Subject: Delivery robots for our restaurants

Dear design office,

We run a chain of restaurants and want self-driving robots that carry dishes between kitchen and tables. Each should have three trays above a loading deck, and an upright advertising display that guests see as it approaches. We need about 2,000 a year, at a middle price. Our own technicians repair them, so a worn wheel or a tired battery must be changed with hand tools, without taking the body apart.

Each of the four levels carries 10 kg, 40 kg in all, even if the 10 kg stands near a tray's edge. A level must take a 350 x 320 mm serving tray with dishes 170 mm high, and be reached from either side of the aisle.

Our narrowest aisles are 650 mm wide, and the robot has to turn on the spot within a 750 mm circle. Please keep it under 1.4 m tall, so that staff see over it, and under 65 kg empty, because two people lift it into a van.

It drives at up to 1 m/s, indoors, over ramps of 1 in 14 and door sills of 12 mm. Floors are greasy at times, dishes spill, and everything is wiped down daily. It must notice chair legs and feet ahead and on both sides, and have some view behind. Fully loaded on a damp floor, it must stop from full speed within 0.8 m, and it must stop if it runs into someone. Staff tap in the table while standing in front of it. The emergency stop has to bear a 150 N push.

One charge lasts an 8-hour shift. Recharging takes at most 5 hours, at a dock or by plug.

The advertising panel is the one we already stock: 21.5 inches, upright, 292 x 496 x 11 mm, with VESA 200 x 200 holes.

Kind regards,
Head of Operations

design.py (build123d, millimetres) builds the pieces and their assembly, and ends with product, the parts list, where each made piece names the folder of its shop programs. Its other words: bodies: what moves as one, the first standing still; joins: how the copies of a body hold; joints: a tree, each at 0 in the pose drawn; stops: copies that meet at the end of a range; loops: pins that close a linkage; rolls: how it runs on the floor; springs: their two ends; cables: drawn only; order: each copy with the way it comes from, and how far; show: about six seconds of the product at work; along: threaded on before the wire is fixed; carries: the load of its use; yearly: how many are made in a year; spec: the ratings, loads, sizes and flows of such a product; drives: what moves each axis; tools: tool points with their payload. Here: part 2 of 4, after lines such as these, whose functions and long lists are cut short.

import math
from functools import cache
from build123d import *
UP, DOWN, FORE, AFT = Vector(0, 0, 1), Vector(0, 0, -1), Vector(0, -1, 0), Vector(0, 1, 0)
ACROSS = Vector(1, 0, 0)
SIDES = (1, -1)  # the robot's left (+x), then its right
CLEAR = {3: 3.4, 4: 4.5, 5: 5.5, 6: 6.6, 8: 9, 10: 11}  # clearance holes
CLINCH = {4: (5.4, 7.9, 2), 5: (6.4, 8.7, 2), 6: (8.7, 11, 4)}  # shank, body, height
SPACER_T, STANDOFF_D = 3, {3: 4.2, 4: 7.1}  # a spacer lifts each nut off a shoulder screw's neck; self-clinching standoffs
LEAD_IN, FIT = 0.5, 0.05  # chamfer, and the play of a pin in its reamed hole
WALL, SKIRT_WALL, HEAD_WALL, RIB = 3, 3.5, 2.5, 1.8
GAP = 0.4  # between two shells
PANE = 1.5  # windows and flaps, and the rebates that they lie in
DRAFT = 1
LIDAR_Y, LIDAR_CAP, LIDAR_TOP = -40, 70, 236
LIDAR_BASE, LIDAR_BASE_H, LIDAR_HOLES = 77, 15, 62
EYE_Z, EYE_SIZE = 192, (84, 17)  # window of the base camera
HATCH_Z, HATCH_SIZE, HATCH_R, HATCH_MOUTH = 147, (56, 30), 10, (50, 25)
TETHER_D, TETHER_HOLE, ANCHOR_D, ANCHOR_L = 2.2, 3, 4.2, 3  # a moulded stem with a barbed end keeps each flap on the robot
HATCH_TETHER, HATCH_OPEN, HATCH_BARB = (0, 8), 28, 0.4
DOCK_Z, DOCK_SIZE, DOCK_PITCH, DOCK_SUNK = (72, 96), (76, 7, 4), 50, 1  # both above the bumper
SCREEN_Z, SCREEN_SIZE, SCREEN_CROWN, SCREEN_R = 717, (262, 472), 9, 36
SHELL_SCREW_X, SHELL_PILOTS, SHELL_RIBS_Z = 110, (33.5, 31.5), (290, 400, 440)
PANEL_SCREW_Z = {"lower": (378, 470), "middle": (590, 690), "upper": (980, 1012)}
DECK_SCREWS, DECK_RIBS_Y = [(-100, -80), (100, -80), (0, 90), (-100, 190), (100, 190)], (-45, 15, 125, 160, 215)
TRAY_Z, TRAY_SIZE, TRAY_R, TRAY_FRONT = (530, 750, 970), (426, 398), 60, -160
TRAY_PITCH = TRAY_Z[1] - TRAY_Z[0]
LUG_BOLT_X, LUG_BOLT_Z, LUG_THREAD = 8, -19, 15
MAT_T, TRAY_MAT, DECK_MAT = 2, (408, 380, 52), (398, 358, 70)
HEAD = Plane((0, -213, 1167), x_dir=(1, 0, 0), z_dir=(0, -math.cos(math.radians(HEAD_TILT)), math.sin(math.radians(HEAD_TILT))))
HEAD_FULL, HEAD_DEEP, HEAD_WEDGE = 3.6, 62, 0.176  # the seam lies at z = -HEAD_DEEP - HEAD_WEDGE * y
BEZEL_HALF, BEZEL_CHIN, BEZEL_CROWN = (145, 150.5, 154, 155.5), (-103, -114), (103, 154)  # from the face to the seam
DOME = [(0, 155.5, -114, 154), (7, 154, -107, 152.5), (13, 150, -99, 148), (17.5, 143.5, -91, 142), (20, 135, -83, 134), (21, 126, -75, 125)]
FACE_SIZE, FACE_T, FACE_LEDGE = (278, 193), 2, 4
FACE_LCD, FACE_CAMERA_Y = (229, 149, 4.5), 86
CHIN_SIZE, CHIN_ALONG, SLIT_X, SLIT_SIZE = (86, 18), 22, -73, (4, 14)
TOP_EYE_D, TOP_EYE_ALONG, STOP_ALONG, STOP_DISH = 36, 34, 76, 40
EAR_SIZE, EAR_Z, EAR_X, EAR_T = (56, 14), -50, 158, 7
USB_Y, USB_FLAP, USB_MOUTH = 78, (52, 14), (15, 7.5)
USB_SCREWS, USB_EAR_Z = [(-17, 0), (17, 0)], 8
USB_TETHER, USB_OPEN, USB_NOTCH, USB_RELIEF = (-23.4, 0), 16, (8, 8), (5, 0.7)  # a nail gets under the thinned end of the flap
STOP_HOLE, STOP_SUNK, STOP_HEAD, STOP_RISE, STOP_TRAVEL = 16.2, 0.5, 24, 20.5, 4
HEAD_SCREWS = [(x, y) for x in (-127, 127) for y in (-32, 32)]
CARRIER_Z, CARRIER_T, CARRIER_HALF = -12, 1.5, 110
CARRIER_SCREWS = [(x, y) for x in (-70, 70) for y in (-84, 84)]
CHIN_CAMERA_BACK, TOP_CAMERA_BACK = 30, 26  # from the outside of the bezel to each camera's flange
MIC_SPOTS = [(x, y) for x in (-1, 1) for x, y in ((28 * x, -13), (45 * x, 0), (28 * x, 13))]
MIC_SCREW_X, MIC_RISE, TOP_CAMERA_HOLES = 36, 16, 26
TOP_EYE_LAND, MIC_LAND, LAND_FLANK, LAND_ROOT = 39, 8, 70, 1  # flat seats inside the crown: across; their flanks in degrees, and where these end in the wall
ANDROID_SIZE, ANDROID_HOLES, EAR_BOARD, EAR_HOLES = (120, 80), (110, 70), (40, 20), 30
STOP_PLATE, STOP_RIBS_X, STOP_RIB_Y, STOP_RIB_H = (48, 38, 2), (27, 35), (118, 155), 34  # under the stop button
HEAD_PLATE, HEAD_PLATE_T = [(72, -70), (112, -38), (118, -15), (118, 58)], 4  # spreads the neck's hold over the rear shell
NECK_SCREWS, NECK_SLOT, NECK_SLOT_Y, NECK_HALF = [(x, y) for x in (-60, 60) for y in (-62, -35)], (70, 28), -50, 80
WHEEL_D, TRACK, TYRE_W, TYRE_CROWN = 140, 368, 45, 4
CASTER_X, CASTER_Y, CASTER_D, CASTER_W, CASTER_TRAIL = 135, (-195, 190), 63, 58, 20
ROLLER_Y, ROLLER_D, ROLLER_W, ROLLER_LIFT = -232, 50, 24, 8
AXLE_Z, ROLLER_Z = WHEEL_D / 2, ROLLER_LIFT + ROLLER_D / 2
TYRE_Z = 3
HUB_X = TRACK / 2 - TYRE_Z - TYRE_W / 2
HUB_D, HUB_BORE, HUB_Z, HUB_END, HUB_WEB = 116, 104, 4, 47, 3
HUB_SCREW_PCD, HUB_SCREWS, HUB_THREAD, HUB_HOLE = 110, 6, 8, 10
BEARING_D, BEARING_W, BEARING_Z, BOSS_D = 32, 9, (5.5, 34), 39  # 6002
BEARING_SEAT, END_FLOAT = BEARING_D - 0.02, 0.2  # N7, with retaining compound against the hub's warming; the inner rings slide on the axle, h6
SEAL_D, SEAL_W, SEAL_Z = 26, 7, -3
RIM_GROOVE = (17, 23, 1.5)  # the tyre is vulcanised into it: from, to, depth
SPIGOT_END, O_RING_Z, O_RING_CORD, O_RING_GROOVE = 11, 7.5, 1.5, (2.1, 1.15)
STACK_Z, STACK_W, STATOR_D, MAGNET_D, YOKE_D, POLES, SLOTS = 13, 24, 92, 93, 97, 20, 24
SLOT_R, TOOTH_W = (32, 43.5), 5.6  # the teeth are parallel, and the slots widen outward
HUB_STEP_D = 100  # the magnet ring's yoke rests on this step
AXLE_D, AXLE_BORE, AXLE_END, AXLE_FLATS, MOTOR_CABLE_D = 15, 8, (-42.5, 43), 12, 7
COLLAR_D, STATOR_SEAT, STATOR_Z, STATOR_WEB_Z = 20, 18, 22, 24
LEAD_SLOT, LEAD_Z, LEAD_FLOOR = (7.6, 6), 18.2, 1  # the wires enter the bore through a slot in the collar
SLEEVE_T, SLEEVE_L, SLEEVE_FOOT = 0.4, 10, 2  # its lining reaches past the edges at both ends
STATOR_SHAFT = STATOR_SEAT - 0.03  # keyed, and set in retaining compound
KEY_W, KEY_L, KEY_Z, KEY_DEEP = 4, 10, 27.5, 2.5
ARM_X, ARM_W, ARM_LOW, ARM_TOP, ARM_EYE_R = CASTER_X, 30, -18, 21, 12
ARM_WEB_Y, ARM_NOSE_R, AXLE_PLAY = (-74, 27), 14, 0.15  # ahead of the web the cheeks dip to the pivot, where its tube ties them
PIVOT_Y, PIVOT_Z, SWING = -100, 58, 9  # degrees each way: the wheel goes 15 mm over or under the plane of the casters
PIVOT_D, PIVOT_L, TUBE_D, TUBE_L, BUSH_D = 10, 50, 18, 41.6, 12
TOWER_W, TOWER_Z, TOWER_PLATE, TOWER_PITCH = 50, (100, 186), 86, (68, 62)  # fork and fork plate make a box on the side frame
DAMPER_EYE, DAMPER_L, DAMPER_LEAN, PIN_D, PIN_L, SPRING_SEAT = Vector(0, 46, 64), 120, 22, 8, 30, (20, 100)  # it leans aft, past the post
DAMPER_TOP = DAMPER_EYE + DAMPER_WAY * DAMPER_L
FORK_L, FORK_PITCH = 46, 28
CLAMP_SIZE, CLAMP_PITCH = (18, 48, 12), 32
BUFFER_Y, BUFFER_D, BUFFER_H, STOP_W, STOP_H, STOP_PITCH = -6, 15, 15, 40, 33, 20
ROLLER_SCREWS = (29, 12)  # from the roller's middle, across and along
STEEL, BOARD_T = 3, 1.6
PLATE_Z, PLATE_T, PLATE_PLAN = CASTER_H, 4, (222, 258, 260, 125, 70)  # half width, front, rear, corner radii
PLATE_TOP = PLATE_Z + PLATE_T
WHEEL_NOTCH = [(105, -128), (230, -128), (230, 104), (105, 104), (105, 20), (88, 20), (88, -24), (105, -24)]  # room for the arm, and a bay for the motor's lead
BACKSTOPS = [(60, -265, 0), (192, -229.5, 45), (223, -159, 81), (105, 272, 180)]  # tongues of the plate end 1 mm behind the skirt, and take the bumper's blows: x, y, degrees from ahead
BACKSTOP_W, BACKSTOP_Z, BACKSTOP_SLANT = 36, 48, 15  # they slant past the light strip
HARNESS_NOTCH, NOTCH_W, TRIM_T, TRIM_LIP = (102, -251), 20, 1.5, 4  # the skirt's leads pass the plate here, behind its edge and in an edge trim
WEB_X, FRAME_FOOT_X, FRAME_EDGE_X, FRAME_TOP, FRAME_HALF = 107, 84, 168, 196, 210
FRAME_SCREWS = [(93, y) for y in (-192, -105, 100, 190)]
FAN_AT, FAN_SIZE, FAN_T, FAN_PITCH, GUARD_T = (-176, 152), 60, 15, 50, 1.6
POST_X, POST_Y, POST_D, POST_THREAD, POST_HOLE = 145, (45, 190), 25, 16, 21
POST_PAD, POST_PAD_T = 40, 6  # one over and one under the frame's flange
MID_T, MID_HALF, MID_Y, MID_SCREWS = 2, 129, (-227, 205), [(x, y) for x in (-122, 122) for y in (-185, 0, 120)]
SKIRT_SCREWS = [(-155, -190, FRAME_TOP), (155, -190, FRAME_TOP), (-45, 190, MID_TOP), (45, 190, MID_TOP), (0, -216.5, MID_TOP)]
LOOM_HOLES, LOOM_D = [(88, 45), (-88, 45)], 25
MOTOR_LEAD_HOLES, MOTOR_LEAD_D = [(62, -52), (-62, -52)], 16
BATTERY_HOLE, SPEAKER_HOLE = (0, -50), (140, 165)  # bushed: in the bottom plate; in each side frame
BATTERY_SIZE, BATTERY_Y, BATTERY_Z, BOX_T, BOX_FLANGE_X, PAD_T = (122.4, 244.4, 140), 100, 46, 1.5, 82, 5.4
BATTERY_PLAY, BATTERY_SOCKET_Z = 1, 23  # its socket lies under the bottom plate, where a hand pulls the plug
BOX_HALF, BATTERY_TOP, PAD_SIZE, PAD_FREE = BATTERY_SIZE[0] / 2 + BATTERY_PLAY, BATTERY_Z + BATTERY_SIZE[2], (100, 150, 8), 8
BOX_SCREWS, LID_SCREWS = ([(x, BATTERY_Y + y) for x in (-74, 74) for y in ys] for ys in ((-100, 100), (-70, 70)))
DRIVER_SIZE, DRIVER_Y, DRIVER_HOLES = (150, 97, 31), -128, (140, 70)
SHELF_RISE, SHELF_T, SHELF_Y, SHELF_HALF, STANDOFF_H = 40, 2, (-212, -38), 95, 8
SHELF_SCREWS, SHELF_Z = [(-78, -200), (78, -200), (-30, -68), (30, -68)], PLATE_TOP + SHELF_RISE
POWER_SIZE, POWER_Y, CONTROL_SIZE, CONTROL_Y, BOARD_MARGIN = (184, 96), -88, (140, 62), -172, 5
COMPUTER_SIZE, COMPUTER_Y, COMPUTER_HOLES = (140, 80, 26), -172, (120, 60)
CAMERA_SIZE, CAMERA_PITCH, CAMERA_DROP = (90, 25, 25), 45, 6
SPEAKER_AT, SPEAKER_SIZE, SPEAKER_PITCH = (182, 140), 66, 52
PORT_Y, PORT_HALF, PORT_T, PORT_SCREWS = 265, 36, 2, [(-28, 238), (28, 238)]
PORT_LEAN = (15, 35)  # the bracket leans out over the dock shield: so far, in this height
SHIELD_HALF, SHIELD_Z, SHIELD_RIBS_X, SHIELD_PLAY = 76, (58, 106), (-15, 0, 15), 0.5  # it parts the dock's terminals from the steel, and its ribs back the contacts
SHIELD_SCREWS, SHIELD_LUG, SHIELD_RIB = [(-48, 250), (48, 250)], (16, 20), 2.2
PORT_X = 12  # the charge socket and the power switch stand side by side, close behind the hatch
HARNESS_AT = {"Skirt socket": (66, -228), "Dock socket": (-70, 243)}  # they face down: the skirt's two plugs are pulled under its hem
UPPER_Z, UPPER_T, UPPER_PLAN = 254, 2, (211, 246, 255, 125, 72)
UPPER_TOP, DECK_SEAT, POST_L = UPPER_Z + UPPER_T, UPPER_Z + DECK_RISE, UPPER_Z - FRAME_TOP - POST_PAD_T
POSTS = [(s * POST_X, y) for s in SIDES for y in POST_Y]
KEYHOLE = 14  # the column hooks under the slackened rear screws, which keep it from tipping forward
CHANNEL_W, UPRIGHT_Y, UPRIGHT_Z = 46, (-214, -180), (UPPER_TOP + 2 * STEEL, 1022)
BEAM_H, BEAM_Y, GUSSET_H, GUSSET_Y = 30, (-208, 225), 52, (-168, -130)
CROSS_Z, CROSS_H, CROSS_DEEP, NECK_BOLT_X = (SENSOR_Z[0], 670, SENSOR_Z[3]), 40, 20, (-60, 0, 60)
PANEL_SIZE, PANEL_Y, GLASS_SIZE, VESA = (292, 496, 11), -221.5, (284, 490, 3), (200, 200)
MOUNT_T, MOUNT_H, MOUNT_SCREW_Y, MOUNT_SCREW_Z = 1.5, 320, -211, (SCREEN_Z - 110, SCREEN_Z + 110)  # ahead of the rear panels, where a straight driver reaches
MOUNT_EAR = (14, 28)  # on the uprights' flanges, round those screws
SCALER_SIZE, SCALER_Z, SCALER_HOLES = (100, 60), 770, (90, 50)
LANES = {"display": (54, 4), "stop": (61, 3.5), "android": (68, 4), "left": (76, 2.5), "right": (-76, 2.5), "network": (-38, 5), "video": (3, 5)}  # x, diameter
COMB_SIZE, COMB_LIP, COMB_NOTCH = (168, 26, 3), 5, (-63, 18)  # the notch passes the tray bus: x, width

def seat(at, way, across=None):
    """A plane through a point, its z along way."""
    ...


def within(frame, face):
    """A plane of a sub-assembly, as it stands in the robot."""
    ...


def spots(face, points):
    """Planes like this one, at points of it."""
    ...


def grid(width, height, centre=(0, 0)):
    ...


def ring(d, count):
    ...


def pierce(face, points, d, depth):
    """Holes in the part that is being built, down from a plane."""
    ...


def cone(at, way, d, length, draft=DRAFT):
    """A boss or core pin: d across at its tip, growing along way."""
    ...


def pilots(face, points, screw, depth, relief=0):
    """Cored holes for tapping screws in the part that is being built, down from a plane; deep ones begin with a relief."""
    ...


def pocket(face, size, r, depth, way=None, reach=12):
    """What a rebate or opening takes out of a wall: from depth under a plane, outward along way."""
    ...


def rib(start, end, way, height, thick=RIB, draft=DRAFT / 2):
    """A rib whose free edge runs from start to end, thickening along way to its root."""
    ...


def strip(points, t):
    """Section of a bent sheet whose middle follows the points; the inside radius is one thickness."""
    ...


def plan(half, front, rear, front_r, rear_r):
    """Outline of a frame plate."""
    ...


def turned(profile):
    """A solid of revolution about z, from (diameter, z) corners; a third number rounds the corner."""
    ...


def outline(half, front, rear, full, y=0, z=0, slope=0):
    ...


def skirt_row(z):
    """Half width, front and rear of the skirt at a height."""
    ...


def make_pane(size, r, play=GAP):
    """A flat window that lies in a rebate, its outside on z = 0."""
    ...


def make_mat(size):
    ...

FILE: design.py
def make_tray_mat():
    return make_mat(TRAY_MAT)


def make_deck_mat():
    return make_mat(DECK_MAT)


# Head


def head_section(z, slope, half, low, high):
    return outline(half, (high - low) / 2, (high - low) / 2, (HEAD_FULL, HEAD_FULL), (low + high) / 2, z, slope)


def bezel_face(ends, along):
    """The plane of the chin or the crown, so far behind the face."""
    front, seam = Vector(0, ends[0], 0), Vector(0, ends[1], -HEAD_DEEP - HEAD_WEDGE * ends[1])
    way = (seam - front).normalized()
    return seat(front + way * along, ACROSS.cross(way) * math.copysign(1, ends[0]), ACROSS)


def dome_face(y, x=0):
    """The plane of the head's flat back."""
    return seat((x, y, -HEAD_DEEP - GAP - DOME[-1][0] - HEAD_WEDGE * y), (0, -HEAD_WEDGE, -1), ACROSS)


CHIN_FACE, TOP_EYE_FACE, STOP_FACE = bezel_face(BEZEL_CHIN, CHIN_ALONG), bezel_face(BEZEL_CROWN, TOP_EYE_ALONG), bezel_face(BEZEL_CROWN, STOP_ALONG)
EAR_FACES = [seat((s * EAR_X, 0, EAR_Z), ACROSS * s, (0, 1, -HEAD_WEDGE)) for s in SIDES]
USB_FACE = dome_face(USB_Y)
USB_FLAP_SEAT = dome_face(USB_Y - 2 * HEAD_WEDGE)
USB_SEAT = Plane(USB_FACE.origin + UP * (HEAD_WALL + 1.5))
DOME_T = HEAD_WALL / math.hypot(1, HEAD_WEDGE)
DOME_FLOOR = dome_face(0).offset(-DOME_T).reverse()
HEAD_BOSSES = [Plane((x, y, 5 - HEAD_DEEP - HEAD_WEDGE * y)) for x, y in HEAD_SCREWS]  # where the bezel's wells meet the rear shell


@cache
def bezel_body(inset=0):
    """All that the bezel encloses, inset from its outside; an inset body runs on past the seam."""
    sections = []
    for k, half in enumerate(BEZEL_HALF):
        f = k / (len(BEZEL_HALF) - 1) * (1.05 if inset else 1)
        low, high = (face[0] + (face[1] - face[0]) * f - inset / plane.z_dir.Y for face, plane in ((BEZEL_CHIN, CHIN_FACE), (BEZEL_CROWN, TOP_EYE_FACE)))
        sections.append(head_section(-HEAD_DEEP * f, -HEAD_WEDGE * f, half - inset, low, high))
    with BuildPart() as body:
        add(Solid.make_loft(sections))
        if inset:
            split(bisect_by=Plane.XY.offset(-FACE_LEDGE * inset / HEAD_WALL), keep=Keep.BOTTOM)
        else:
            fillet(body.faces().sort_by(Axis.Z)[-1].edges(), 2.5)
        add([cone(at.origin + UP * (2 - 0.8 * inset), UP, 9 + 1.6 * inset, 70) for at in HEAD_BOSSES], mode=Mode.SUBTRACT)
    return body.part


def face_outline(grow=0):
    return Face(head_section(0, 0, FACE_SIZE[0] / 2 + grow, -FACE_SIZE[1] / 2 - grow, FACE_SIZE[1] / 2 + grow))


def chin_openings():
    slit = seat(CHIN_FACE.from_local_coords((SLIT_X, 0)), CHIN_FACE.z_dir, CHIN_FACE.y_dir)
    return [pocket(CHIN_FACE, CHIN_SIZE, 9, PANE, FORE), pocket(CHIN_FACE, [v - 5 for v in CHIN_SIZE], 9, 4.5, FORE), pocket(slit, SLIT_SIZE[::-1], 2, 7, FORE, 16)]


def crown_openings():
    discs = [(TOP_EYE_FACE, TOP_EYE_D, PANE), (TOP_EYE_FACE, TOP_EYE_D - 6, 4.5), (STOP_FACE, STOP_DISH, STOP_SUNK), *((at, 1.8, 4) for at in spots(TOP_EYE_FACE, MIC_SPOTS))]
    return [pocket(face, (d, d), d, depth, AFT) for face, d, depth in discs]


def crown_lands():
    """The crown is curved; these give the window its ledge, the stop button a full wall to clamp, and the ducts a face to seal on."""
    lands = [(TOP_EYE_FACE, TOP_EYE_LAND, HEAD_WALL), (STOP_FACE, STOP_DISH, STOP_SUNK + HEAD_WALL), *((at, MIC_LAND, HEAD_WALL) for at in spots(TOP_EYE_FACE, MIC_SPOTS))]
    return [cone(face.offset(-deep).origin, face.z_dir, d, deep - LAND_ROOT, LAND_FLANK) for face, d, deep in lands]


def ear_opening(face):
    return pocket(face, [v + 0.25 for v in EAR_SIZE], 8, 9)


def make_bezel(drilled=True):
    ledge = Plane.XY.offset(-PANE)
    with BuildPart() as ties:  # from each well to the side wall
        add([rib((x, y, -36), (math.copysign(BEZEL_HALF[-1], x), y, -36), UP, 34, 1.5) for x, y in HEAD_SCREWS])
        add(bezel_body(HEAD_WALL / 2), mode=Mode.INTERSECT)
    with BuildPart() as bezel:
        add(bezel_body())
        add(bezel_body(HEAD_WALL), mode=Mode.SUBTRACT)
        add(ties.part)
        add(crown_lands())
        add(Solid.extrude(ledge * face_outline(GAP), UP * 3), mode=Mode.SUBTRACT)
        add(pocket(ledge, (FACE_LCD[0] + 2, FACE_LCD[1] + 2), 2, 4), mode=Mode.SUBTRACT)
        pierce(ledge, [(0, FACE_CAMERA_Y)], 7, FACE_LEDGE)
        add([cone((x, y, CARRIER_Z), UP, 6.2, -CARRIER_Z - FACE_LEDGE + 0.5) for x, y in CARRIER_SCREWS])
        pilots(seat((0, 0, CARRIER_Z), DOWN, ACROSS), CARRIER_SCREWS, 2.9, 8.8)
        for at in HEAD_BOSSES:
            pierce(at.offset(2), [(0, 0)], 3.9, 2)
        if drilled:
            pierce(STOP_FACE, [(0, 0)], STOP_HOLE, HEAD_WALL + 1)
        for cut in chin_openings() + crown_openings() + [ear_opening(face) for face in EAR_FACES]:
            add(cut, mode=Mode.SUBTRACT)
    return bezel.part


@cache
def dome_body(inset=0):
    """All that the head's rear shell encloses, inset from its outside."""
    sections = []
    for k, (depth, *edges) in enumerate(DOME):
        before, after = DOME[max(k - 1, 0)], DOME[min(k + 1, len(DOME) - 1)]
        slopes = [abs(b - a) / (after[0] - before[0]) for a, b in zip(before[1:], after[1:])]
        lift = inset * (0.5 + 0.5 * k / (len(DOME) - 1))
        half, low, high = (edge - math.copysign(inset * math.hypot(1, s) - lift * s, edge) for edge, s in zip(edges, slopes))
        sections.append(head_section(-HEAD_DEEP - GAP - depth + lift, -HEAD_WEDGE, half, low, high))
    return Solid.make_loft(sections)


def make_head_shell():
    with BuildPart() as bosses:
        add([cone(at.origin, DOWN, 7, 30, DRAFT / 2) for at in HEAD_BOSSES])
        add([cone(at.origin, DOWN, 6.2, 15) for at in spots(USB_SEAT.offset(USB_EAR_Z), USB_SCREWS)])
        add([rib(*(dome_face(y, s * x).offset(-STOP_RIB_H).origin for y in STOP_RIB_Y), -DOME_FLOOR.z_dir, STOP_RIB_H, 1.5)
             for s in SIDES for x in STOP_RIBS_X])  # they bear the crown
        add(Solid.extrude(Face(head_section(-HEAD_DEEP - 5, -HEAD_WEDGE, 150, -100, 151.5)), UP * 40).fuse(dome_body(HEAD_WALL / 2)), mode=Mode.INTERSECT)
        split(bisect_by=STOP_FACE.offset(-HEAD_WALL - GAP), keep=Keep.BOTTOM)
    with BuildPart() as shell:
        add(dome_body())
        add(dome_body(HEAD_WALL), mode=Mode.SUBTRACT)
        add(bosses.part)
        for at in HEAD_BOSSES:
            pilots(at, [(0, 0)], 3.5, 23.8, 13)
        add([pocket(dome_face(y, x), (6.4, 6.4), 4, 4, DOWN) for x, y in NECK_SCREWS], mode=Mode.SUBTRACT)
        add(pocket(dome_face(NECK_SLOT_Y), NECK_SLOT, 10, 4, DOWN), mode=Mode.SUBTRACT)
        add(pocket(USB_FACE, USB_FLAP, 7, PANE, DOWN), mode=Mode.SUBTRACT)
        add(pocket(dome_face(USB_Y, USB_FLAP[0] / 2), USB_NOTCH, 4, PANE, DOWN), mode=Mode.SUBTRACT)
        add(pocket(USB_FACE, USB_MOUTH, 2, 4, DOWN), mode=Mode.SUBTRACT)
        add(pocket(dome_face(USB_Y, USB_TETHER[0]), (TETHER_HOLE, TETHER_HOLE), 2, 4, DOWN), mode=Mode.SUBTRACT)
        pilots(USB_SEAT.offset(USB_EAR_Z), USB_SCREWS, 2.9, 9.6)
    return shell.part


def make_head_plate():
    stretch = math.hypot(1, HEAD_WEDGE)
    with BuildPart() as plate:
        with BuildSketch() as blank:
            Polygon(*[(s * x, y) for s in SIDES for x, y in HEAD_PLATE[::s]], align=None)
            fillet(blank.vertices(), 8)
            with Locations((0, NECK_SLOT_Y * stretch + HEAD_PLATE_T)):
                RectangleRounded(*NECK_SLOT, 10, mode=Mode.SUBTRACT)
        extrude(amount=HEAD_PLATE_T)
        pierce(Plane.XY.offset(HEAD_PLATE_T), [(x, y * stretch) for x, y in NECK_SCREWS], CLEAR[5], HEAD_PLATE_T)
    return plate.part


def make_stop_plate():
    with BuildPart() as plate:
        with BuildSketch():
            RectangleRounded(*STOP_PLATE[:2], 4)
        extrude(amount=-STOP_PLATE[2])
        pierce(Plane.XY, [(0, 0)], STOP_HOLE + 0.3, STOP_PLATE[2])
    return plate.part


def make_face_glass():
    with BuildPart() as glass:
        add(Solid.extrude(face_outline(), UP * FACE_T))
    return glass.part


def make_chin_window():
    return make_pane((CHIN_SIZE[0], CHIN_SIZE[1] - 0.4), 9)


def make_top_window():
    return make_pane((TOP_EYE_D - 0.6, TOP_EYE_D - 0.6), TOP_EYE_D)


def ear_body(inset=0):
    with BuildPart() as body:
        with BuildSketch(Plane.XY.offset(-EAR_T - inset)):
            SlotOverall(EAR_SIZE[0] - 2 * inset, EAR_SIZE[1] - 2 * inset)
        extrude(amount=EAR_T, taper=DRAFT / 2)
        fillet(body.edges().group_by(Axis.Z)[-1], 2.5 - inset)
    return body.part


def make_ear_light():
    with BuildPart() as lens:
        add(ear_body())
        add(ear_body(PANE), mode=Mode.SUBTRACT)
    return lens.part


# Base frame

TOWER_SCREWS = grid(*TOWER_PITCH, (PIVOT_Y, sum(TOWER_Z) / 2))
CHEEK_SCREWS = [(s * ROLLER_SCREWS[0], ROLLER_Y + k * ROLLER_SCREWS[1]) for s in SIDES for k in SIDES]
FOOT_SCREWS = [(s * x, y) for s in SIDES for x, y in FRAME_SCREWS]
CASTERS = [(s * CASTER_X, y) for y in CASTER_Y for s in SIDES]
SPEAKERS = [(s * SPEAKER_AT[0], SPEAKER_AT[1]) for s in SIDES]
SPEAKER_SCREWS = [spot for at in SPEAKERS for spot in grid(SPEAKER_PITCH, SPEAKER_PITCH, at)]
DRIVER_SCREWS = grid(*DRIVER_HOLES, (0, DRIVER_Y))

PLATE_TAPPED = BOX_SCREWS + LID_SCREWS + DRIVER_SCREWS + SHELF_SCREWS + SPEAKER_SCREWS + PORT_SCREWS + SHIELD_SCREWS
BUFFER_Z = PIVOT_Z + (AXLE_Z + ARM_TOP - PIVOT_Z + (BUFFER_Y + BUFFER_D / 2 - PIVOT_Y) * math.sin(math.radians(SWING))) / math.cos(math.radians(SWING))
STOP_Z = BUFFER_Z + BUFFER_H
STOP_SCREWS = [(BUFFER_Y + k * STOP_PITCH / 2, STOP_Z + STOP_H - 11) for k in SIDES]
FAN_SCREWS = grid(FAN_PITCH, FAN_PITCH, FAN_AT)
POWER_SCREWS = grid(*(v - 2 * BOARD_MARGIN for v in POWER_SIZE), (0, POWER_Y)) + [(-17, POWER_Y + 14), (40, POWER_Y - 24)]  # the last two bear fuses and plugs
CONTROL_SCREWS = grid(*(v - 2 * BOARD_MARGIN for v in CONTROL_SIZE), (0, CONTROL_Y))


def harness_notch(grow=0):
    with BuildSketch() as notch:
        with Locations((HARNESS_NOTCH[0], HARNESS_NOTCH[1] - NOTCH_W)):
            SlotCenterToCenter(2 * NOTCH_W, NOTCH_W + 2 * grow, rotation=90)
    return notch.face()


def make_bottom_plate():
    top, slant, drop = Plane.XY.offset(PLATE_T), math.radians(BACKSTOP_SLANT), PLATE_Z + PLATE_T / 2 - BACKSTOP_Z
    tip = -PLATE_T / 2 * math.cos(slant)
    knee = tip - drop * math.tan(slant)
    root = knee - 2.5 * PLATE_T
    seats = [seat((s * x, y, 0), UP, FORE.rotate(Axis.Z, s * angle)) for s in SIDES for x, y, angle in BACKSTOPS]
    with BuildPart() as tongue:
        with BuildSketch(Plane.XZ):
            add(strip([(root - PLATE_T, PLATE_T / 2), (knee, PLATE_T / 2), (tip, PLATE_T / 2 - drop)], PLATE_T))
        extrude(amount=BACKSTOP_W / 2, both=True)
    with BuildSketch() as relief:
        with Locations((root, 0)):
            Rectangle(40, BACKSTOP_W + 2 * PLATE_T, align=(Align.MIN, Align.CENTER))
            with GridLocations(0, BACKSTOP_W + PLATE_T, 1, 2):
                Circle(PLATE_T / 2)
    with BuildPart() as plate:
        with BuildSketch() as blank:
            add(plan(*PLATE_PLAN))
            for s in SIDES:
                Polygon(*[(s * x, y) for x, y in WHEEL_NOTCH[::s]], align=None, mode=Mode.SUBTRACT)
            fillet(blank.vertices().filter_by(lambda v: WHEEL_NOTCH[0][1] - 1 < v.Y < WHEEL_NOTCH[2][1] + 1), 5)
            add([harness_notch(), *(at * relief.face() for at in seats)], mode=Mode.SUBTRACT)
            with Locations((0, BATTERY_Y)):
                RectangleRounded(BATTERY_SIZE[0] + 6, BATTERY_SIZE[1] + 6, 3, mode=Mode.SUBTRACT)
        extrude(amount=PLATE_T)
        add([at * tongue.part for at in seats])
        pierce(top, CASTERS, 10.5, PLATE_T)
        pierce(top, FOOT_SCREWS + CHEEK_SCREWS, CLINCH[6][0], PLATE_T)
        pierce(top, MOTOR_LEAD_HOLES, MOTOR_LEAD_D, PLATE_T)
        pierce(top, [BATTERY_HOLE], LOOM_D, PLATE_T)
        pierce(top, HARNESS_AT.values(), STOP_HOLE + 0.1, PLATE_T)
        pierce(top, [(x + u, y + v) for x, y in SPEAKERS for u, v in [(0, 0), *ring(36, 6)]], 13, PLATE_T)
        pierce(top, PLATE_TAPPED, 4, PLATE_T)
    return plate.part


def make_side_frame(side):
    middle = [(FRAME_FOOT_X, PLATE_TOP + STEEL / 2), (WEB_X + STEEL / 2, PLATE_TOP + STEEL / 2), (WEB_X + STEEL / 2, FRAME_TOP - STEEL / 2), (FRAME_EDGE_X, FRAME_TOP - STEEL / 2)]
    top, web = Plane.XY.offset(FRAME_TOP), Plane.YZ.offset(WEB_X + STEEL)
    with BuildPart() as frame:
        with BuildSketch(Plane.XZ):
            add(strip(middle, STEEL))
        extrude(amount=FRAME_HALF, both=True)
        fillet(frame.edges().filter_by(Axis.Z).group_by(Axis.X)[-1], 8)
        pierce(Plane.XY.offset(PLATE_TOP + STEEL), FRAME_SCREWS, CLEAR[6], STEEL)
        pierce(top, POSTS[:2], CLEAR[8], STEEL)
        pierce(top, [(ARM_X, DAMPER_TOP.Y + k * FORK_PITCH / 2) for k in SIDES], CLEAR[4], STEEL)
        pierce(top, [spot[:2] for spot in MID_SCREWS + SKIRT_SCREWS if spot[0] > WEB_X], CLINCH[4][0], STEEL)
        pierce(web, [SPEAKER_HOLE], MOTOR_LEAD_D, STEEL)
        pierce(web, [(FAN_AT[0] + u, FAN_AT[1] + v) for u, v in [(0, 0), *ring(24, 6), *ring(48, 12)]], 9, STEEL)
        pierce(web, [(DAMPER_TOP.Y, DAMPER_TOP.Z)], 16, STEEL)
        pierce(web, STOP_SCREWS + TOWER_SCREWS, CLINCH[6][0], STEEL)
        if side > 0:
            pierce(web, FAN_SCREWS, CLEAR[4], STEEL)
        else:
            mirror(about=Plane.YZ, mode=Mode.REPLACE)
    return frame.part


def make_left_frame():
    return make_side_frame(1)


def make_right_frame():
    return make_side_frame(-1)


def make_post():
    with BuildPart() as post:
        Cylinder(POST_D / 2, POST_L, align=(Align.CENTER, Align.CENTER, Align.MIN))
        chamfer(post.edges().filter_by(GeomType.CIRCLE), 1)
        for end in (seat((0, 0, 0), DOWN), Plane.XY.offset(POST_L)):
            pierce(end, [(0, 0)], 8, POST_THREAD)
            pierce(end, [(0, 0)], 6.8, POST_HOLE)
    return post.part


def make_post_pad():
    with BuildPart() as pad:
        with BuildSketch():
            RectangleRounded(POST_PAD, POST_PAD, 4)
        extrude(amount=POST_PAD_T)
        pierce(Plane.XY.offset(POST_PAD_T), [(0, 0)], CLEAR[8], POST_PAD_T)
    return pad.part


def make_mid_plate():
    top, nose = Plane.XY.offset(MID_T), MID_Y[0] + MID_T / 2
    with BuildPart() as plate:
        with BuildSketch():
            with Locations((0, (MID_Y[1] + MID_Y[0] + 10) / 2)):
                RectangleRounded(2 * MID_HALF, MID_Y[1] - MID_Y[0] - 10, 10)
            with Locations((0, 60), (0, 135)):  # over the battery's lid; it roofs the boards without a break
                RectangleRounded(110, 55, 10, mode=Mode.SUBTRACT)
            with Locations(*POSTS):
                RectangleRounded(POST_PAD + 2, POST_PAD + 2, 3, mode=Mode.SUBTRACT)
        extrude(amount=MID_T)
        with BuildSketch(Plane.YZ):  # the base camera's flange
            add(strip([(nose + 20, MID_T / 2), (nose, MID_T / 2), (nose, EYE_Z - FRAME_TOP - 16)], MID_T))
        extrude(amount=40, both=True)
        pierce(seat((0, MID_Y[0], EYE_Z - CAMERA_DROP - FRAME_TOP), FORE, ACROSS), [(s * CAMERA_PITCH / 2, 0) for s in SIDES], CLEAR[3], MID_T)
        pierce(top, MID_SCREWS + grid(*COMPUTER_HOLES, (0, COMPUTER_Y)), CLEAR[4], MID_T)
        pierce(top, grid(LIDAR_HOLES, LIDAR_HOLES, (0, LIDAR_Y)), CLEAR[3], MID_T)
        pierce(top, [spot[:2] for spot in SKIRT_SCREWS[2:]], CLINCH[4][0], MID_T)
        pierce(top, LOOM_HOLES, LOOM_D, MID_T)
    return plate.part


def hat(flange_z, crown_z):
    """Section of the battery's tray or lid."""
    half = [(BOX_FLANGE_X, flange_z), (BOX_HALF + BOX_T / 2, flange_z), (BOX_HALF + BOX_T / 2, crown_z)]
    return strip(half + [(-x, z) for x, z in half[::-1]], BOX_T)


def make_battery_tray():
    floor, end = BATTERY_Z - PLATE_Z - BOX_T / 2, BATTERY_SIZE[1] / 2 + BATTERY_PLAY + BOX_T / 2
    with BuildPart() as tray:
        with BuildSketch(Plane.XZ):
            add(hat(-BOX_T / 2, floor))
        extrude(amount=end - 5, both=True)
        with BuildSketch(Plane.YZ):
            add(strip([(-end, floor + 16), (-end, floor), (end, floor), (end, floor + 16)], BOX_T))
        extrude(amount=40, both=True)
        pierce(Plane.XY, [(x, y - BATTERY_Y) for x, y in BOX_SCREWS + LID_SCREWS], CLEAR[4], BOX_T)
    return tray.part


def make_battery_lid():
    with BuildPart() as lid:
        with BuildSketch(Plane.XZ):
            add(hat(BOX_T / 2, BATTERY_TOP + PAD_T - PLATE_TOP + BOX_T / 2))
        extrude(amount=85, both=True)
        pierce(Plane.XY.offset(BOX_T), [(x, y - BATTERY_Y) for x, y in LID_SCREWS], CLEAR[4], BOX_T)
    return lid.part


def make_battery_pad():
    with BuildPart() as pad:
        with BuildSketch():
            RectangleRounded(*PAD_SIZE)
        extrude(amount=-PAD_FREE)  # squeezed by a third
    return pad.part


def make_board_shelf():
    top = Plane.XY.offset(SHELF_T)
    with BuildPart() as shelf:
        with BuildSketch():
            with Locations((0, sum(SHELF_Y) / 2)):
                RectangleRounded(2 * SHELF_HALF, SHELF_Y[1] - SHELF_Y[0], 6)
        extrude(amount=SHELF_T)
        pierce(top, SHELF_SCREWS, CLEAR[4], SHELF_T)
        pierce(top, POWER_SCREWS + CONTROL_SCREWS, STANDOFF_D[3], SHELF_T)
        pierce(top, [(x, y) for x in (-45, -15, 15, 45) for y in (-92, -170)], 20, SHELF_T)
    return shelf.part


def make_port_bracket():
    knees = [(PORT_Y - PORT_T / 2 - PORT_LEAN[0], PORT_T / 2), (PORT_Y - PORT_T / 2, PORT_T / 2 + PORT_LEAN[1])]
    with BuildPart() as bracket:
        with BuildSketch(Plane.YZ):
            add(strip([(PORT_SCREWS[0][1] - 10, PORT_T / 2), *knees, (PORT_Y - PORT_T / 2, HATCH_Z - PLATE_TOP + 18)], PORT_T))
        extrude(amount=PORT_HALF, both=True)
        fillet(bracket.edges().filter_by(Axis.Y).group_by(Axis.Z)[-1], 6)
        pierce(Plane.XY.offset(PORT_T), PORT_SCREWS, CLEAR[4], PORT_T)
        face = seat((0, PORT_Y, HATCH_Z - PLATE_TOP), AFT, ACROSS)
        pierce(face, [(s * PORT_X, 0) for s in SIDES], STOP_HOLE, PORT_T)
        pierce(face, [HATCH_TETHER], TETHER_HOLE, PORT_T)
    return bracket.part


def make_dock_shield():
    """It lies against the bottom plate's rear edge, which so takes the dock's push."""
    y, (low, high), (wide, long) = PLATE_PLAN[2], SHIELD_Z, SHIELD_LUG
    reach, parting = skirt_row(DOCK_Z[1])[2] - SKIRT_WALL - SHIELD_PLAY, Plane.XY.offset(PLATE_TOP)
    with BuildPart() as shield:
        with BuildSketch(parting) as section:
            with Locations((0, y)):
                Rectangle(2 * SHIELD_HALF, WALL, align=(Align.CENTER, Align.MIN))
            with Locations(*[(x, y) for x in SHIELD_RIBS_X]):
                Rectangle(SHIELD_RIB, reach - y, align=(Align.CENTER, Align.MIN))
        extrude(section.sketch, amount=high - PLATE_TOP, dir=UP, taper=DRAFT / 2)
        extrude(section.sketch, amount=PLATE_TOP - low, dir=DOWN, taper=DRAFT / 2)
        split(bisect_by=seat((0, reach, high - 6), AFT + UP), keep=Keep.BOTTOM)  # leads the skirt down
        with BuildSketch(parting) as lugs:
            with Locations(*[(x, y + WALL / 2) for x, _ in SHIELD_SCREWS]):
                Rectangle(wide, long, align=(Align.CENTER, Align.MAX))
            fillet(lugs.vertices().group_by(Axis.Y)[0], 5)
        extrude(amount=WALL, taper=DRAFT)
        pierce(parting.offset(WALL), SHIELD_SCREWS, CLEAR[4], WALL)
    return shield.part


# Suspension


def cheek_outline(length, rise):
    """A cheek that hangs from its flange and narrows round its pin."""
    with BuildSketch() as cheek:
        Polygon((-ARM_EYE_R, -ARM_EYE_R), (ARM_EYE_R, -ARM_EYE_R), (length / 2, rise - 16), (length / 2, rise), (-length / 2, rise), (-length / 2, rise - 16), align=None)
        fillet(cheek.vertices().group_by(Axis.Y)[0], 8)
    return cheek.face()


def pivot_cheek(root):
    """What hangs from the box down to the pin."""
    rise = TOWER_Z[0] - PIVOT_Z
    return [(-root / 2, rise), (-ARM_EYE_R, -ARM_EYE_R), (ARM_EYE_R, -ARM_EYE_R), (root / 2, rise)]


def make_pivot_fork():
    x, y, outside = (PIVOT_L - STEEL) / 2, (TOWER_W - STEEL) / 2, Plane.YZ.offset(PIVOT_L / 2)
    with BuildPart() as fork:
        with BuildSketch(Plane.XY.offset(TOWER_Z[0] - PIVOT_Z)):
            add(strip([(STEEL / 2 - x, -y), (x, -y), (x, y), (STEEL / 2 - x, y)], STEEL))
        extrude(amount=TOWER_Z[1] - TOWER_Z[0])
        with BuildSketch(outside) as cheek:
            Polygon(*pivot_cheek(TOWER_W - 4 * STEEL), align=None)
            fillet(cheek.vertices().group_by(Axis.Y)[0], 8)
        extrude(amount=-STEEL)
        pierce(outside, [(0, 0)], PIVOT_D + FIT, STEEL)
    return fork.part


def make_fork_plate():
    low, high = (z - PIVOT_Z for z in TOWER_Z)
    half, inside = TOWER_PLATE / 2, Plane.YZ.offset(STEEL - PIVOT_L / 2)
    with BuildPart() as plate:
        with BuildSketch(inside) as blank:
            Polygon(*pivot_cheek(TOWER_W), (half, low), (half, high), (-half, high), (-half, low), align=None)
            fillet(blank.vertices(), 6)
        extrude(amount=-STEEL)
        pierce(inside, [(0, 0)], PIVOT_D + FIT, STEEL)
        pierce(inside, [(y - PIVOT_Y, z - PIVOT_Z) for y, z in TOWER_SCREWS], CLEAR[6], STEEL)
    return plate.part


def make_damper_fork():
    x, rise = (PIN_L - STEEL) / 2, FRAME_TOP - STEEL - DAMPER_TOP.Z
    with BuildPart() as fork:
        with BuildSketch(Plane.XZ):
            add(strip([(-x, -ARM_EYE_R), (-x, rise - STEEL / 2), (x, rise - STEEL / 2), (x, -ARM_EYE_R)], STEEL))
        extrude(amount=FORK_L / 2, both=True)
        with BuildSketch(Plane.YZ):
            add(cheek_outline(FORK_L, rise))
        extrude(amount=PIN_L, both=True, mode=Mode.INTERSECT)
        pierce(Plane.YZ.offset(PIN_L / 2), [(0, 0)], PIN_D + FIT, PIN_L)
        pierce(Plane.XY.offset(rise), [(0, k * FORK_PITCH / 2) for k in SIDES], CLINCH[4][0], STEEL)
    return fork.part


def make_roller_cheek():
    rise, x = PLATE_Z - ROLLER_Z, (PIN_L - STEEL) / 2
    with BuildPart() as cheek:
        with BuildSketch(Plane.XZ):
            add(strip([(x, -ARM_EYE_R), (x, rise - STEEL / 2), (ROLLER_SCREWS[0] + 10, rise - STEEL / 2)], STEEL))
        extrude(amount=FORK_L / 2, both=True)
        with BuildSketch(Plane.YZ):
            add(cheek_outline(FORK_L, rise))
        extrude(amount=50, mode=Mode.INTERSECT)
        pierce(Plane.YZ.offset(PIN_L / 2), [(0, 0)], PIN_D + FIT, STEEL)
        pierce(Plane.XY.offset(rise), [(ROLLER_SCREWS[0], k * ROLLER_SCREWS[1]) for k in SIDES], CLEAR[6], STEEL)
    return cheek.part


def make_swing_arm():
    x, outside = (ARM_W - STEEL) / 2, Plane.YZ.offset(ARM_W / 2)
    pivot_z, pin_z, nose, tail = PIVOT_Z - AXLE_Z, DAMPER_EYE.Z - AXLE_Z, PIVOT_Y - ARM_NOSE_R - 2, DAMPER_EYE.Y + ARM_EYE_R + 2
    with BuildPart() as arm:
        with BuildSketch(Plane.XZ):
            add(strip([(-x, pivot_z - ARM_NOSE_R), (-x, ARM_TOP - STEEL / 2), (x, ARM_TOP - STEEL / 2), (x, pivot_z - ARM_NOSE_R)], STEEL))
        extrude(amount=-nose, both=True)
        with BuildSketch(Plane.YZ) as side:
            Polygon((nose, pivot_z - ARM_NOSE_R), (PIVOT_Y + ARM_NOSE_R / 2, pivot_z - ARM_NOSE_R), (ARM_WEB_Y[0], ARM_LOW), (tail, ARM_LOW), (tail, pin_z + ARM_EYE_R),
                    (ARM_WEB_Y[1], pin_z + ARM_EYE_R), (ARM_WEB_Y[1], ARM_W), (ARM_WEB_Y[0], ARM_W), (ARM_WEB_Y[0], ARM_TOP - 3 * STEEL), (nose, pivot_z + ARM_NOSE_R - 2), align=None)
            fillet(side.vertices().group_by(Axis.X)[0] + side.vertices().group_by(Axis.X)[-1], ARM_EYE_R - 3)
            with Locations((0, ARM_LOW)):  # it aims the axle, and is open below, so that the wheel drops out
                SlotCenterToCenter(-2 * ARM_LOW, AXLE_D + AXLE_PLAY, rotation=90, mode=Mode.SUBTRACT)
        extrude(amount=ARM_W, both=True, mode=Mode.INTERSECT)
        pierce(outside, [(PIVOT_Y, pivot_z)], TUBE_D + 0.1, ARM_W)
        pierce(outside, [(DAMPER_EYE.Y, pin_z)], PIN_D + FIT, ARM_W)
        pierce(Plane.XY.offset(ARM_TOP), [(0, k * CLAMP_PITCH / 2) for k in SIDES], CLINCH[6][0], STEEL)
    return arm.part


def make_pivot_tube():
    with BuildPart() as tube:
        Cylinder(TUBE_D / 2, TUBE_L)
        Hole(BUSH_D / 2)
        chamfer(tube.edges().filter_by(GeomType.CIRCLE), 0.3)
    return tube.part


def make_axle_clamp():
    with BuildPart() as bar:
        with BuildSketch():
            RectangleRounded(*CLAMP_SIZE[:2], 2)
        extrude(amount=CLAMP_SIZE[2])
        pierce(Plane.XY.offset(CLAMP_SIZE[2]), [(0, k * CLAMP_PITCH / 2) for k in SIDES], CLEAR[6], CLAMP_SIZE[2])
    return bar.part


def make_buffer_bracket():
    x = WEB_X + 1.5 * STEEL
    with BuildPart() as bracket:
        with BuildSketch(Plane.XZ):
            add(strip([(x, STOP_H), (x, STEEL / 2), (ARM_X + 11, STEEL / 2)], STEEL))
        extrude(amount=STOP_W / 2, both=True)
        fillet(bracket.edges().filter_by(Axis.Z).group_by(Axis.X)[-1], 8)
        pierce(Plane.YZ.offset(x + STEEL / 2), [(y - BUFFER_Y, z - STOP_Z) for y, z in STOP_SCREWS], CLEAR[6], STEEL)
        pierce(Plane.XY.offset(STEEL), [(ARM_X, 0)], CLINCH[4][0], STEEL)
    return bracket.part


# Hub motor

MAGNET_END, BOSS_END = STACK_Z + STACK_W, BEARING_Z[0] + BEARING_W
HUB_FLOOR, RING_SEAT, RING_W, BORE_TIP = HUB_END - HUB_WEB, 38, 4, LEAD_Z + 4
FLATS_Z, FLATS_L, HUB_TAPER = ARM_X - HUB_X, CLAMP_SIZE[0] + 6.2, 1.2  # the hub narrows by its draft
HUB_INSIDE = [(BOSS_D, BEARING_Z[1] + 0.5), (BOSS_D + 1, HUB_FLOOR - 1), (BOSS_D + 3, HUB_FLOOR), (HUB_STEP_D, HUB_FLOOR), (HUB_STEP_D + 2, HUB_FLOOR - 1)]
COVER_INSIDE = [(HUB_BORE - 7, SPIGOT_END), (HUB_BORE - 7.8, HUB_Z, 1), (BOSS_D + 1.4, HUB_Z, 0.8)]
COVER_OUTSIDE = [(SEAL_D + 7, SEAL_Z), (SEAL_D + 7.4, HUB_Z - HUB_WEB, 0.8)]
HUB_OUTSIDE = [(HUB_D, HUB_Z), (HUB_D - HUB_TAPER, HUB_END - 3), (HUB_D - 7, HUB_END), (0, HUB_END)]


def rim_outline():
    """The rim from its mouth outward, with the groove that keys the tyre."""
    (d0, z0), (d1, z1), (start, end, deep) = *HUB_OUTSIDE[:2], RIM_GROOVE
    across = lambda z: d0 + (d1 - d0) * (z - z0) / (z1 - z0)
    return [(d0, z0), (across(start), start), (HUB_D - 2 * deep, start), (HUB_D - 2 * deep, end), (across(end), end), (d1, z1)]


def make_hub():
    mouth, shoulder = BEARING_Z[1] + 0.5, BEARING_Z[1] + BEARING_W
    with BuildPart() as hub:
        add(turned([(0, HUB_FLOOR), (27, HUB_FLOOR), (27, shoulder), (BEARING_SEAT, shoulder), (BEARING_SEAT, mouth + LEAD_IN), (BEARING_D + 2 * LEAD_IN, mouth),
                    *HUB_INSIDE, (HUB_STEP_D + 2.5, MAGNET_END), (HUB_BORE, MAGNET_END), (HUB_BORE, HUB_Z + 1), (HUB_BORE + 0.8, HUB_Z), *rim_outline(), *HUB_OUTSIDE[2:]]))
        face = seat((0, 0, HUB_Z), DOWN, ACROSS)
        pierce(face, ring(HUB_SCREW_PCD, HUB_SCREWS), 3, HUB_THREAD)
        pierce(face, ring(HUB_SCREW_PCD, HUB_SCREWS), 2.5, HUB_HOLE)
    return hub.part


def make_hub_cover():
    spigot, groove, outside = HUB_BORE - 0.06, HUB_BORE - 2 * O_RING_GROOVE[1], HUB_Z - HUB_WEB
    near, far = O_RING_Z - O_RING_GROOVE[0] / 2, O_RING_Z + O_RING_GROOVE[0] / 2
    with BuildPart() as cover:
        add(turned([(SEAL_D + 2 * LEAD_IN, SEAL_Z), *COVER_OUTSIDE, (HUB_D - 1, outside), (HUB_D - 1, HUB_Z), (spigot, HUB_Z),
                    (spigot, near), (groove, near), (groove, far), (spigot, far), (spigot, SPIGOT_END - 1), (spigot - 0.8, SPIGOT_END),
                    *COVER_INSIDE, (BOSS_D + 0.8, BOSS_END - RING_W), (RING_SEAT, BOSS_END - RING_W), (RING_SEAT, BOSS_END),
                    (BEARING_D + 2 * LEAD_IN, BOSS_END), (BEARING_SEAT, BOSS_END - LEAD_IN), (BEARING_SEAT, BEARING_Z[0]), (SEAL_D - 2, BEARING_Z[0]), (SEAL_D - 2, SEAL_Z + SEAL_W),
                    (SEAL_D, SEAL_Z + SEAL_W), (SEAL_D, SEAL_Z + LEAD_IN)]))
        pierce(Plane.XY.offset(HUB_Z), ring(HUB_SCREW_PCD, HUB_SCREWS), 3.2, HUB_WEB)
    return cover.part


def make_tyre():
    with BuildPart() as tyre:
        with BuildSketch(Plane.XZ) as section:
            with BuildLine():
                edge = WHEEL_D / 2 - TYRE_CROWN
                Polyline((edge, TYRE_Z), (HUB_D / 2, TYRE_Z), *[(d / 2, z) for d, z in rim_outline()], (HUB_OUTSIDE[1][0] / 2, TYRE_Z + TYRE_W), (edge, TYRE_Z + TYRE_W))
                ThreePointArc((edge, TYRE_Z + TYRE_W), (WHEEL_D / 2, TYRE_Z + TYRE_W / 2), (edge, TYRE_Z))
            make_face()
            fillet(section.vertices().group_by(Axis.X)[-1], 4)
        revolve(axis=Axis.Z)
    return tyre.part


def make_axle():
    (first, last), shoulder = AXLE_END, BEARING_Z[1] - END_FLOAT
    with BuildPart() as axle:
        add(turned([(AXLE_BORE, first), (AXLE_D - 2, first), (AXLE_D, first + 2), (AXLE_D, BOSS_END), (COLLAR_D, BOSS_END), (COLLAR_D, STATOR_Z), (STATOR_SHAFT, STATOR_Z),
                    (STATOR_SHAFT, shoulder - LEAD_IN), (STATOR_SHAFT - 2 * LEAD_IN, shoulder), (AXLE_D, shoulder), (AXLE_D, last - LEAD_IN), (AXLE_D - 2 * LEAD_IN, last),
                    (0, last), (0, BORE_TIP), (AXLE_BORE, BORE_TIP - AXLE_BORE / 2 * math.tan(math.radians(20)))]))
        with BuildSketch(Plane.XZ):  # the flats that carry the torque
            with Locations(*[(s * (AXLE_FLATS / 2 + 5), FLATS_Z) for s in SIDES]):
                RectangleRounded(10, FLATS_L, 3)
        extrude(amount=AXLE_D, both=True, mode=Mode.SUBTRACT)
        with BuildSketch(seat((0, STATOR_SEAT / 2 - KEY_DEEP, KEY_Z), AFT, UP)):
            SlotOverall(KEY_L, KEY_W)
        extrude(amount=KEY_W, mode=Mode.SUBTRACT)
        with BuildSketch(seat((0, LEAD_FLOOR, LEAD_Z), AFT, ACROSS)):
            SlotOverall(*LEAD_SLOT)
        extrude(amount=COLLAR_D / 2, mode=Mode.SUBTRACT)
    return axle.part


def stator_stack():
    with BuildPart() as stack:
        with BuildSketch(Plane.XY.offset(STACK_Z)):
            Circle(STATOR_D / 2)
            Circle(28, mode=Mode.SUBTRACT)
            with PolarLocations(0, SLOTS):
                Polygon(*[(r, s * (TOOTH_W / 2 - r * math.tan(math.pi / SLOTS))) for s in SIDES for r in SLOT_R[::s]], align=None, mode=Mode.SUBTRACT)
            with PolarLocations(STATOR_D / 2 - 1, SLOTS):
                Rectangle(5, 2, mode=Mode.SUBTRACT)
        extrude(amount=STACK_W)
    return stack.part


def make_stator():
    end = BEARING_Z[1] - 0.5
    with BuildPart() as stator:
        add(stator_stack())
        add(turned([(STATOR_SEAT, STATOR_Z), (29, STATOR_Z), (29, STATOR_WEB_Z), (57, STATOR_WEB_Z), (57, STATOR_WEB_Z + 4), (29, STATOR_WEB_Z + 4), (29, end), (STATOR_SEAT, end)]))
        add(Solid.make_box(KEY_W, STATOR_SEAT / 2 + KEY_W - KEY_DEEP + 0.3, 20, Plane((-KEY_W / 2, 0, STATOR_Z - 1))), mode=Mode.SUBTRACT)
    return stator.part


def make_windings():
    inner, outer = 2 * SLOT_R[0] + 0.4, 2 * SLOT_R[1] - 0.4
    with BuildPart() as windings:
        add(turned([(inner, STACK_Z - 4.5), (outer - 2.6, STACK_Z - 4.5), (outer, STACK_Z - 2), (outer, MAGNET_END + 2), (outer - 2.6, MAGNET_END + 4.5), (inner, MAGNET_END + 4.5)]))
        add(stator_stack(), mode=Mode.SUBTRACT)
    return windings.part


def make_magnet_ring():
    with BuildPart() as rotor:
        with BuildSketch(Plane.XY.offset(STACK_Z)):
            Circle(HUB_BORE / 2 - 0.02)
            Circle(MAGNET_D / 2, mode=Mode.SUBTRACT)
            with PolarLocations(YOKE_D / 2 - 2, POLES):
                Rectangle(4, 2, mode=Mode.SUBTRACT)
        extrude(amount=STACK_W)
    return rotor.part


def make_sleeve(bore, outside, z0, z1):
    return turned([(bore, z0), (outside, z0), (outside, z1), (bore, z1)])


def make_lead_sleeve():
    with BuildPart() as sleeve:
        with BuildSketch():
            SlotOverall(*(v - FIT for v in LEAD_SLOT))
            SlotOverall(*(v - FIT - 2 * SLEEVE_T for v in LEAD_SLOT), mode=Mode.SUBTRACT)
        extrude(amount=SLEEVE_L)
    return sleeve.part


def make_encoder_reader():
    with BuildPart() as reader:
        with Locations((0, -RING_SEAT / 2 - 2, BOSS_END + 1)):
            Box(12, 8, STATOR_WEB_Z - BOSS_END - 1, align=(Align.CENTER, Align.CENTER, Align.MIN))
    return reader.part


def make_shaft_seal():
    jacket = SEAL_D + 0.2  # rubber, squeezed in its seat
    return turned([(AXLE_D, 0.5), (AXLE_D + 2, 0), (jacket, 0), (jacket, SEAL_W), (SEAL_D - 2.5, SEAL_W), (SEAL_D - 2.5, 2), (AXLE_D + 3.5, 2), (AXLE_D + 3.5, 5.5), (AXLE_D, 5.5)])


def make_lead_seal():
    grip = AXLE_BORE + 0.25
    return turned([(MOTOR_CABLE_D, -1.5), (11, -1.5), (11, 0), (grip, 0), (grip, 7), (AXLE_BORE - 0.3, 8), (MOTOR_CABLE_D, 8)])


def make_o_ring():
    with BuildPart() as seal:
        Torus((HUB_BORE - O_RING_CORD) / 2, O_RING_CORD / 2)
    return seal.part


def make_key():
    with BuildPart() as key:
        with BuildSketch():
            SlotOverall(KEY_L, KEY_W)
        extrude(amount=KEY_W)
    return key.part


# Column frame

TRAY_BOLTS = [(k * LUG_BOLT_X, z + LUG_BOLT_Z) for z in TRAY_Z for k in SIDES]
PANEL_SCREWS_Z = [*PANEL_SCREW_Z["lower"], *(z + k * TRAY_PITCH for k in (0, 1) for z in PANEL_SCREW_Z["middle"]), *PANEL_SCREW_Z["upper"]]
NECK_FACE = within(HEAD, dome_face(0))

NECK_SEATS = [within(HEAD, dome_face(y, x)) for x, y in NECK_SCREWS]


def keyholes(face, points, depth):
    """Cuts keyholes for M8 screws, with the way out ahead of them, in the part that is being built."""
    with BuildSketch() as hole:
        SlotCenterPoint((0, -KEYHOLE / 2), (0, 0), CLEAR[8])
        with Locations((0, -KEYHOLE)):
            Circle(KEYHOLE / 2)
    add([Solid.extrude(at * hole.face(), -at.z_dir * depth) for at in spots(face, points)], mode=Mode.SUBTRACT)


def make_upper_plate():
    top = Plane.XY.offset(UPPER_T)
    with BuildPart() as plate:
        with BuildSketch():
            add(plan(*UPPER_PLAN))
        extrude(amount=UPPER_T)
        pierce(top, POSTS[::2], CLEAR[8], UPPER_T)
        keyholes(top, POSTS[1::2], UPPER_T)
        pierce(top, LOOM_HOLES, LOOM_D, UPPER_T)
        pierce(top, DECK_SCREWS, STANDOFF_D[4], UPPER_T)
    return plate.part


def make_foot_beam():
    x = (CHANNEL_W + STEEL) / 2
    with BuildPart() as beam:
        with BuildSketch(Plane.XZ):
            add(strip([(-x, GUSSET_H), (-x, STEEL / 2), (x, STEEL / 2), (x, GUSSET_H)], STEEL))
        extrude(amount=BEAM_Y[1], both=True)
        with BuildSketch(Plane.YZ):  # its flanges rise into gussets for the upright
            Polygon((BEAM_Y[0], 0), (BEAM_Y[1], 0), (BEAM_Y[1], BEAM_H), (GUSSET_Y[1], BEAM_H), (GUSSET_Y[0], GUSSET_H), (BEAM_Y[0], GUSSET_H), align=None)
        extrude(amount=CHANNEL_W, both=True, mode=Mode.INTERSECT)
        pierce(Plane.XY.offset(STEEL), [(0, POST_Y[0])], CLEAR[8], STEEL)
        keyholes(Plane.XY.offset(STEEL), [(0, POST_Y[1])], STEEL)
    return beam.part


def make_upright():
    x, web = (CHANNEL_W - STEEL) / 2, Plane.XZ.offset(-UPRIGHT_Y[1] + STEEL)
    with BuildPart() as upright:
        with BuildSketch(Plane.XY.offset(UPRIGHT_Z[0])):
            add(strip([(-x, UPRIGHT_Y[0]), (-x, UPRIGHT_Y[1] - STEEL / 2), (x, UPRIGHT_Y[1] - STEEL / 2), (x, UPRIGHT_Y[0])], STEEL))
        extrude(amount=UPRIGHT_Z[1] - UPRIGHT_Z[0])
        with BuildSketch(Plane.YZ.offset(x), Plane.YZ.offset(-x)):
            with Locations(*[(MOUNT_SCREW_Y, z) for z in MOUNT_SCREW_Z]):
                RectangleRounded(*MOUNT_EAR, 3)
        extrude(amount=STEEL / 2, both=True)
        pierce(web, TRAY_BOLTS, CLEAR[6], STEEL)
        pierce(web, [(0, z) for z in PANEL_SCREWS_Z], 4, STEEL)
        pierce(Plane.YZ.offset(CHANNEL_W / 2), [(MOUNT_SCREW_Y, z) for z in MOUNT_SCREW_Z], CLINCH[4][0], CHANNEL_W)
    return upright.part


def make_cross_member():
    z = (CROSS_H - STEEL) / 2
    with BuildPart() as member:
        with BuildSketch(Plane.YZ):
            add(strip([(CROSS_DEEP, -z), (STEEL / 2, -z), (STEEL / 2, z), (CROSS_DEEP, z)], STEEL))
        extrude(amount=POST_X - CHANNEL_W / 2, both=True)
        pierce(Plane.XZ, [(s * SHELL_SCREW_X, 0) for s in SIDES], 5, STEEL)
        pierce(Plane.XZ, [(x, 0) for x in NECK_BOLT_X], CLINCH[6][0], STEEL)
    return member.part


def make_loom_comb():
    """Grips each rising cable in a keyhole; the keyholes lie on y = 0."""
    length, width, thick = COMB_SIZE
    with BuildPart() as comb:
        with BuildSketch():
            with Locations((0, COMB_LIP - width / 2)):
                RectangleRounded(length, width, 3)
            for x, d in LANES.values():
                with Locations((x, 0)):
                    Circle(d / 2, mode=Mode.SUBTRACT)
                    Rectangle(0.6 * d, width, align=(Align.CENTER, Align.MIN), mode=Mode.SUBTRACT)
            with Locations((COMB_NOTCH[0], COMB_LIP)):
                RectangleRounded(COMB_NOTCH[1], 22, 2, mode=Mode.SUBTRACT)
        extrude(amount=-thick)
    return comb.part


def on_plane(face, y=None, z=None):
    """The point (y, z) of a plane that lies along x."""
    at, n = face.origin, face.z_dir
    return (y, at.Z - (y - at.Y) * n.Y / n.Z) if z is None else (at.Y - (z - at.Z) * n.Z / n.Y, z)


def make_neck_bracket():
    y, middle = UPRIGHT_Y[0] - STEEL / 2, NECK_FACE.offset(STEEL / 2)
    faces = [face.offset(STEEL) for face in NECK_SEATS]
    with BuildPart() as bracket:
        with BuildSketch(Plane.YZ):
            add(strip([(y, CROSS_Z[2] - 16), on_plane(middle, y), on_plane(middle, faces[1].origin.Y + 7)], STEEL))
        extrude(amount=NECK_HALF, both=True)
        pierce(Plane.XZ.offset(STEEL - UPRIGHT_Y[0]), [(x, CROSS_Z[2]) for x in NECK_BOLT_X], CLEAR[6], STEEL)
        for face in faces:
            pierce(face, [(0, 0)], CLINCH[5][0], STEEL)
        add(pocket(within(HEAD, dome_face(NECK_SLOT_Y)), NECK_SLOT, 10, 1), mode=Mode.SUBTRACT)
    return bracket.part


def make_display_mount():
    x, y, face = POST_X + (CHANNEL_W + MOUNT_T) / 2, PANEL_Y + MOUNT_T / 2, Plane.XZ.offset(-PANEL_Y)
    with BuildPart() as mount:
        with BuildSketch():
            add(strip([(-x, MOUNT_SCREW_Y + 10), (-x, y), (x, y), (x, MOUNT_SCREW_Y + 10)], MOUNT_T))
        extrude(amount=MOUNT_H / 2, both=True)
        with BuildSketch(face):
            with Locations((0, 125), (0, -100)):
                RectangleRounded(140, 44, 10)
        extrude(amount=-MOUNT_T, mode=Mode.SUBTRACT)
        pierce(face, grid(*VESA), CLEAR[4], MOUNT_T)  # VESA 200 x 200
        pierce(face, grid(*SCALER_HOLES, (0, SCALER_Z - SCREEN_Z)), STANDOFF_D[3], MOUNT_T)
        pierce(Plane.YZ.offset(x + MOUNT_T), [(MOUNT_SCREW_Y, z - SCREEN_Z) for z in MOUNT_SCREW_Z], 5, 2 * (x + MOUNT_T))
    return mount.part


CHIN_SEAT, TOP_SEAT = CHIN_FACE.offset(-CHIN_CAMERA_BACK), TOP_EYE_FACE.offset(-TOP_CAMERA_BACK)
EAR_SEATS = [seat((s * CARRIER_HALF, 0, EAR_Z), ACROSS * s, AFT * s) for s in SIDES]  # inside of the side flanges
CAMERA_SCREWS = [(s * CAMERA_PITCH / 2, -CAMERA_DROP) for s in SIDES]
TOP_CAMERA_SCREWS = [(s * TOP_CAMERA_HOLES / 2, 0) for s in SIDES]
MIC_SCREWS, EAR_SCREWS = [(s * MIC_SCREW_X, 0) for s in SIDES], [(s * EAR_HOLES / 2, 0) for s in SIDES]
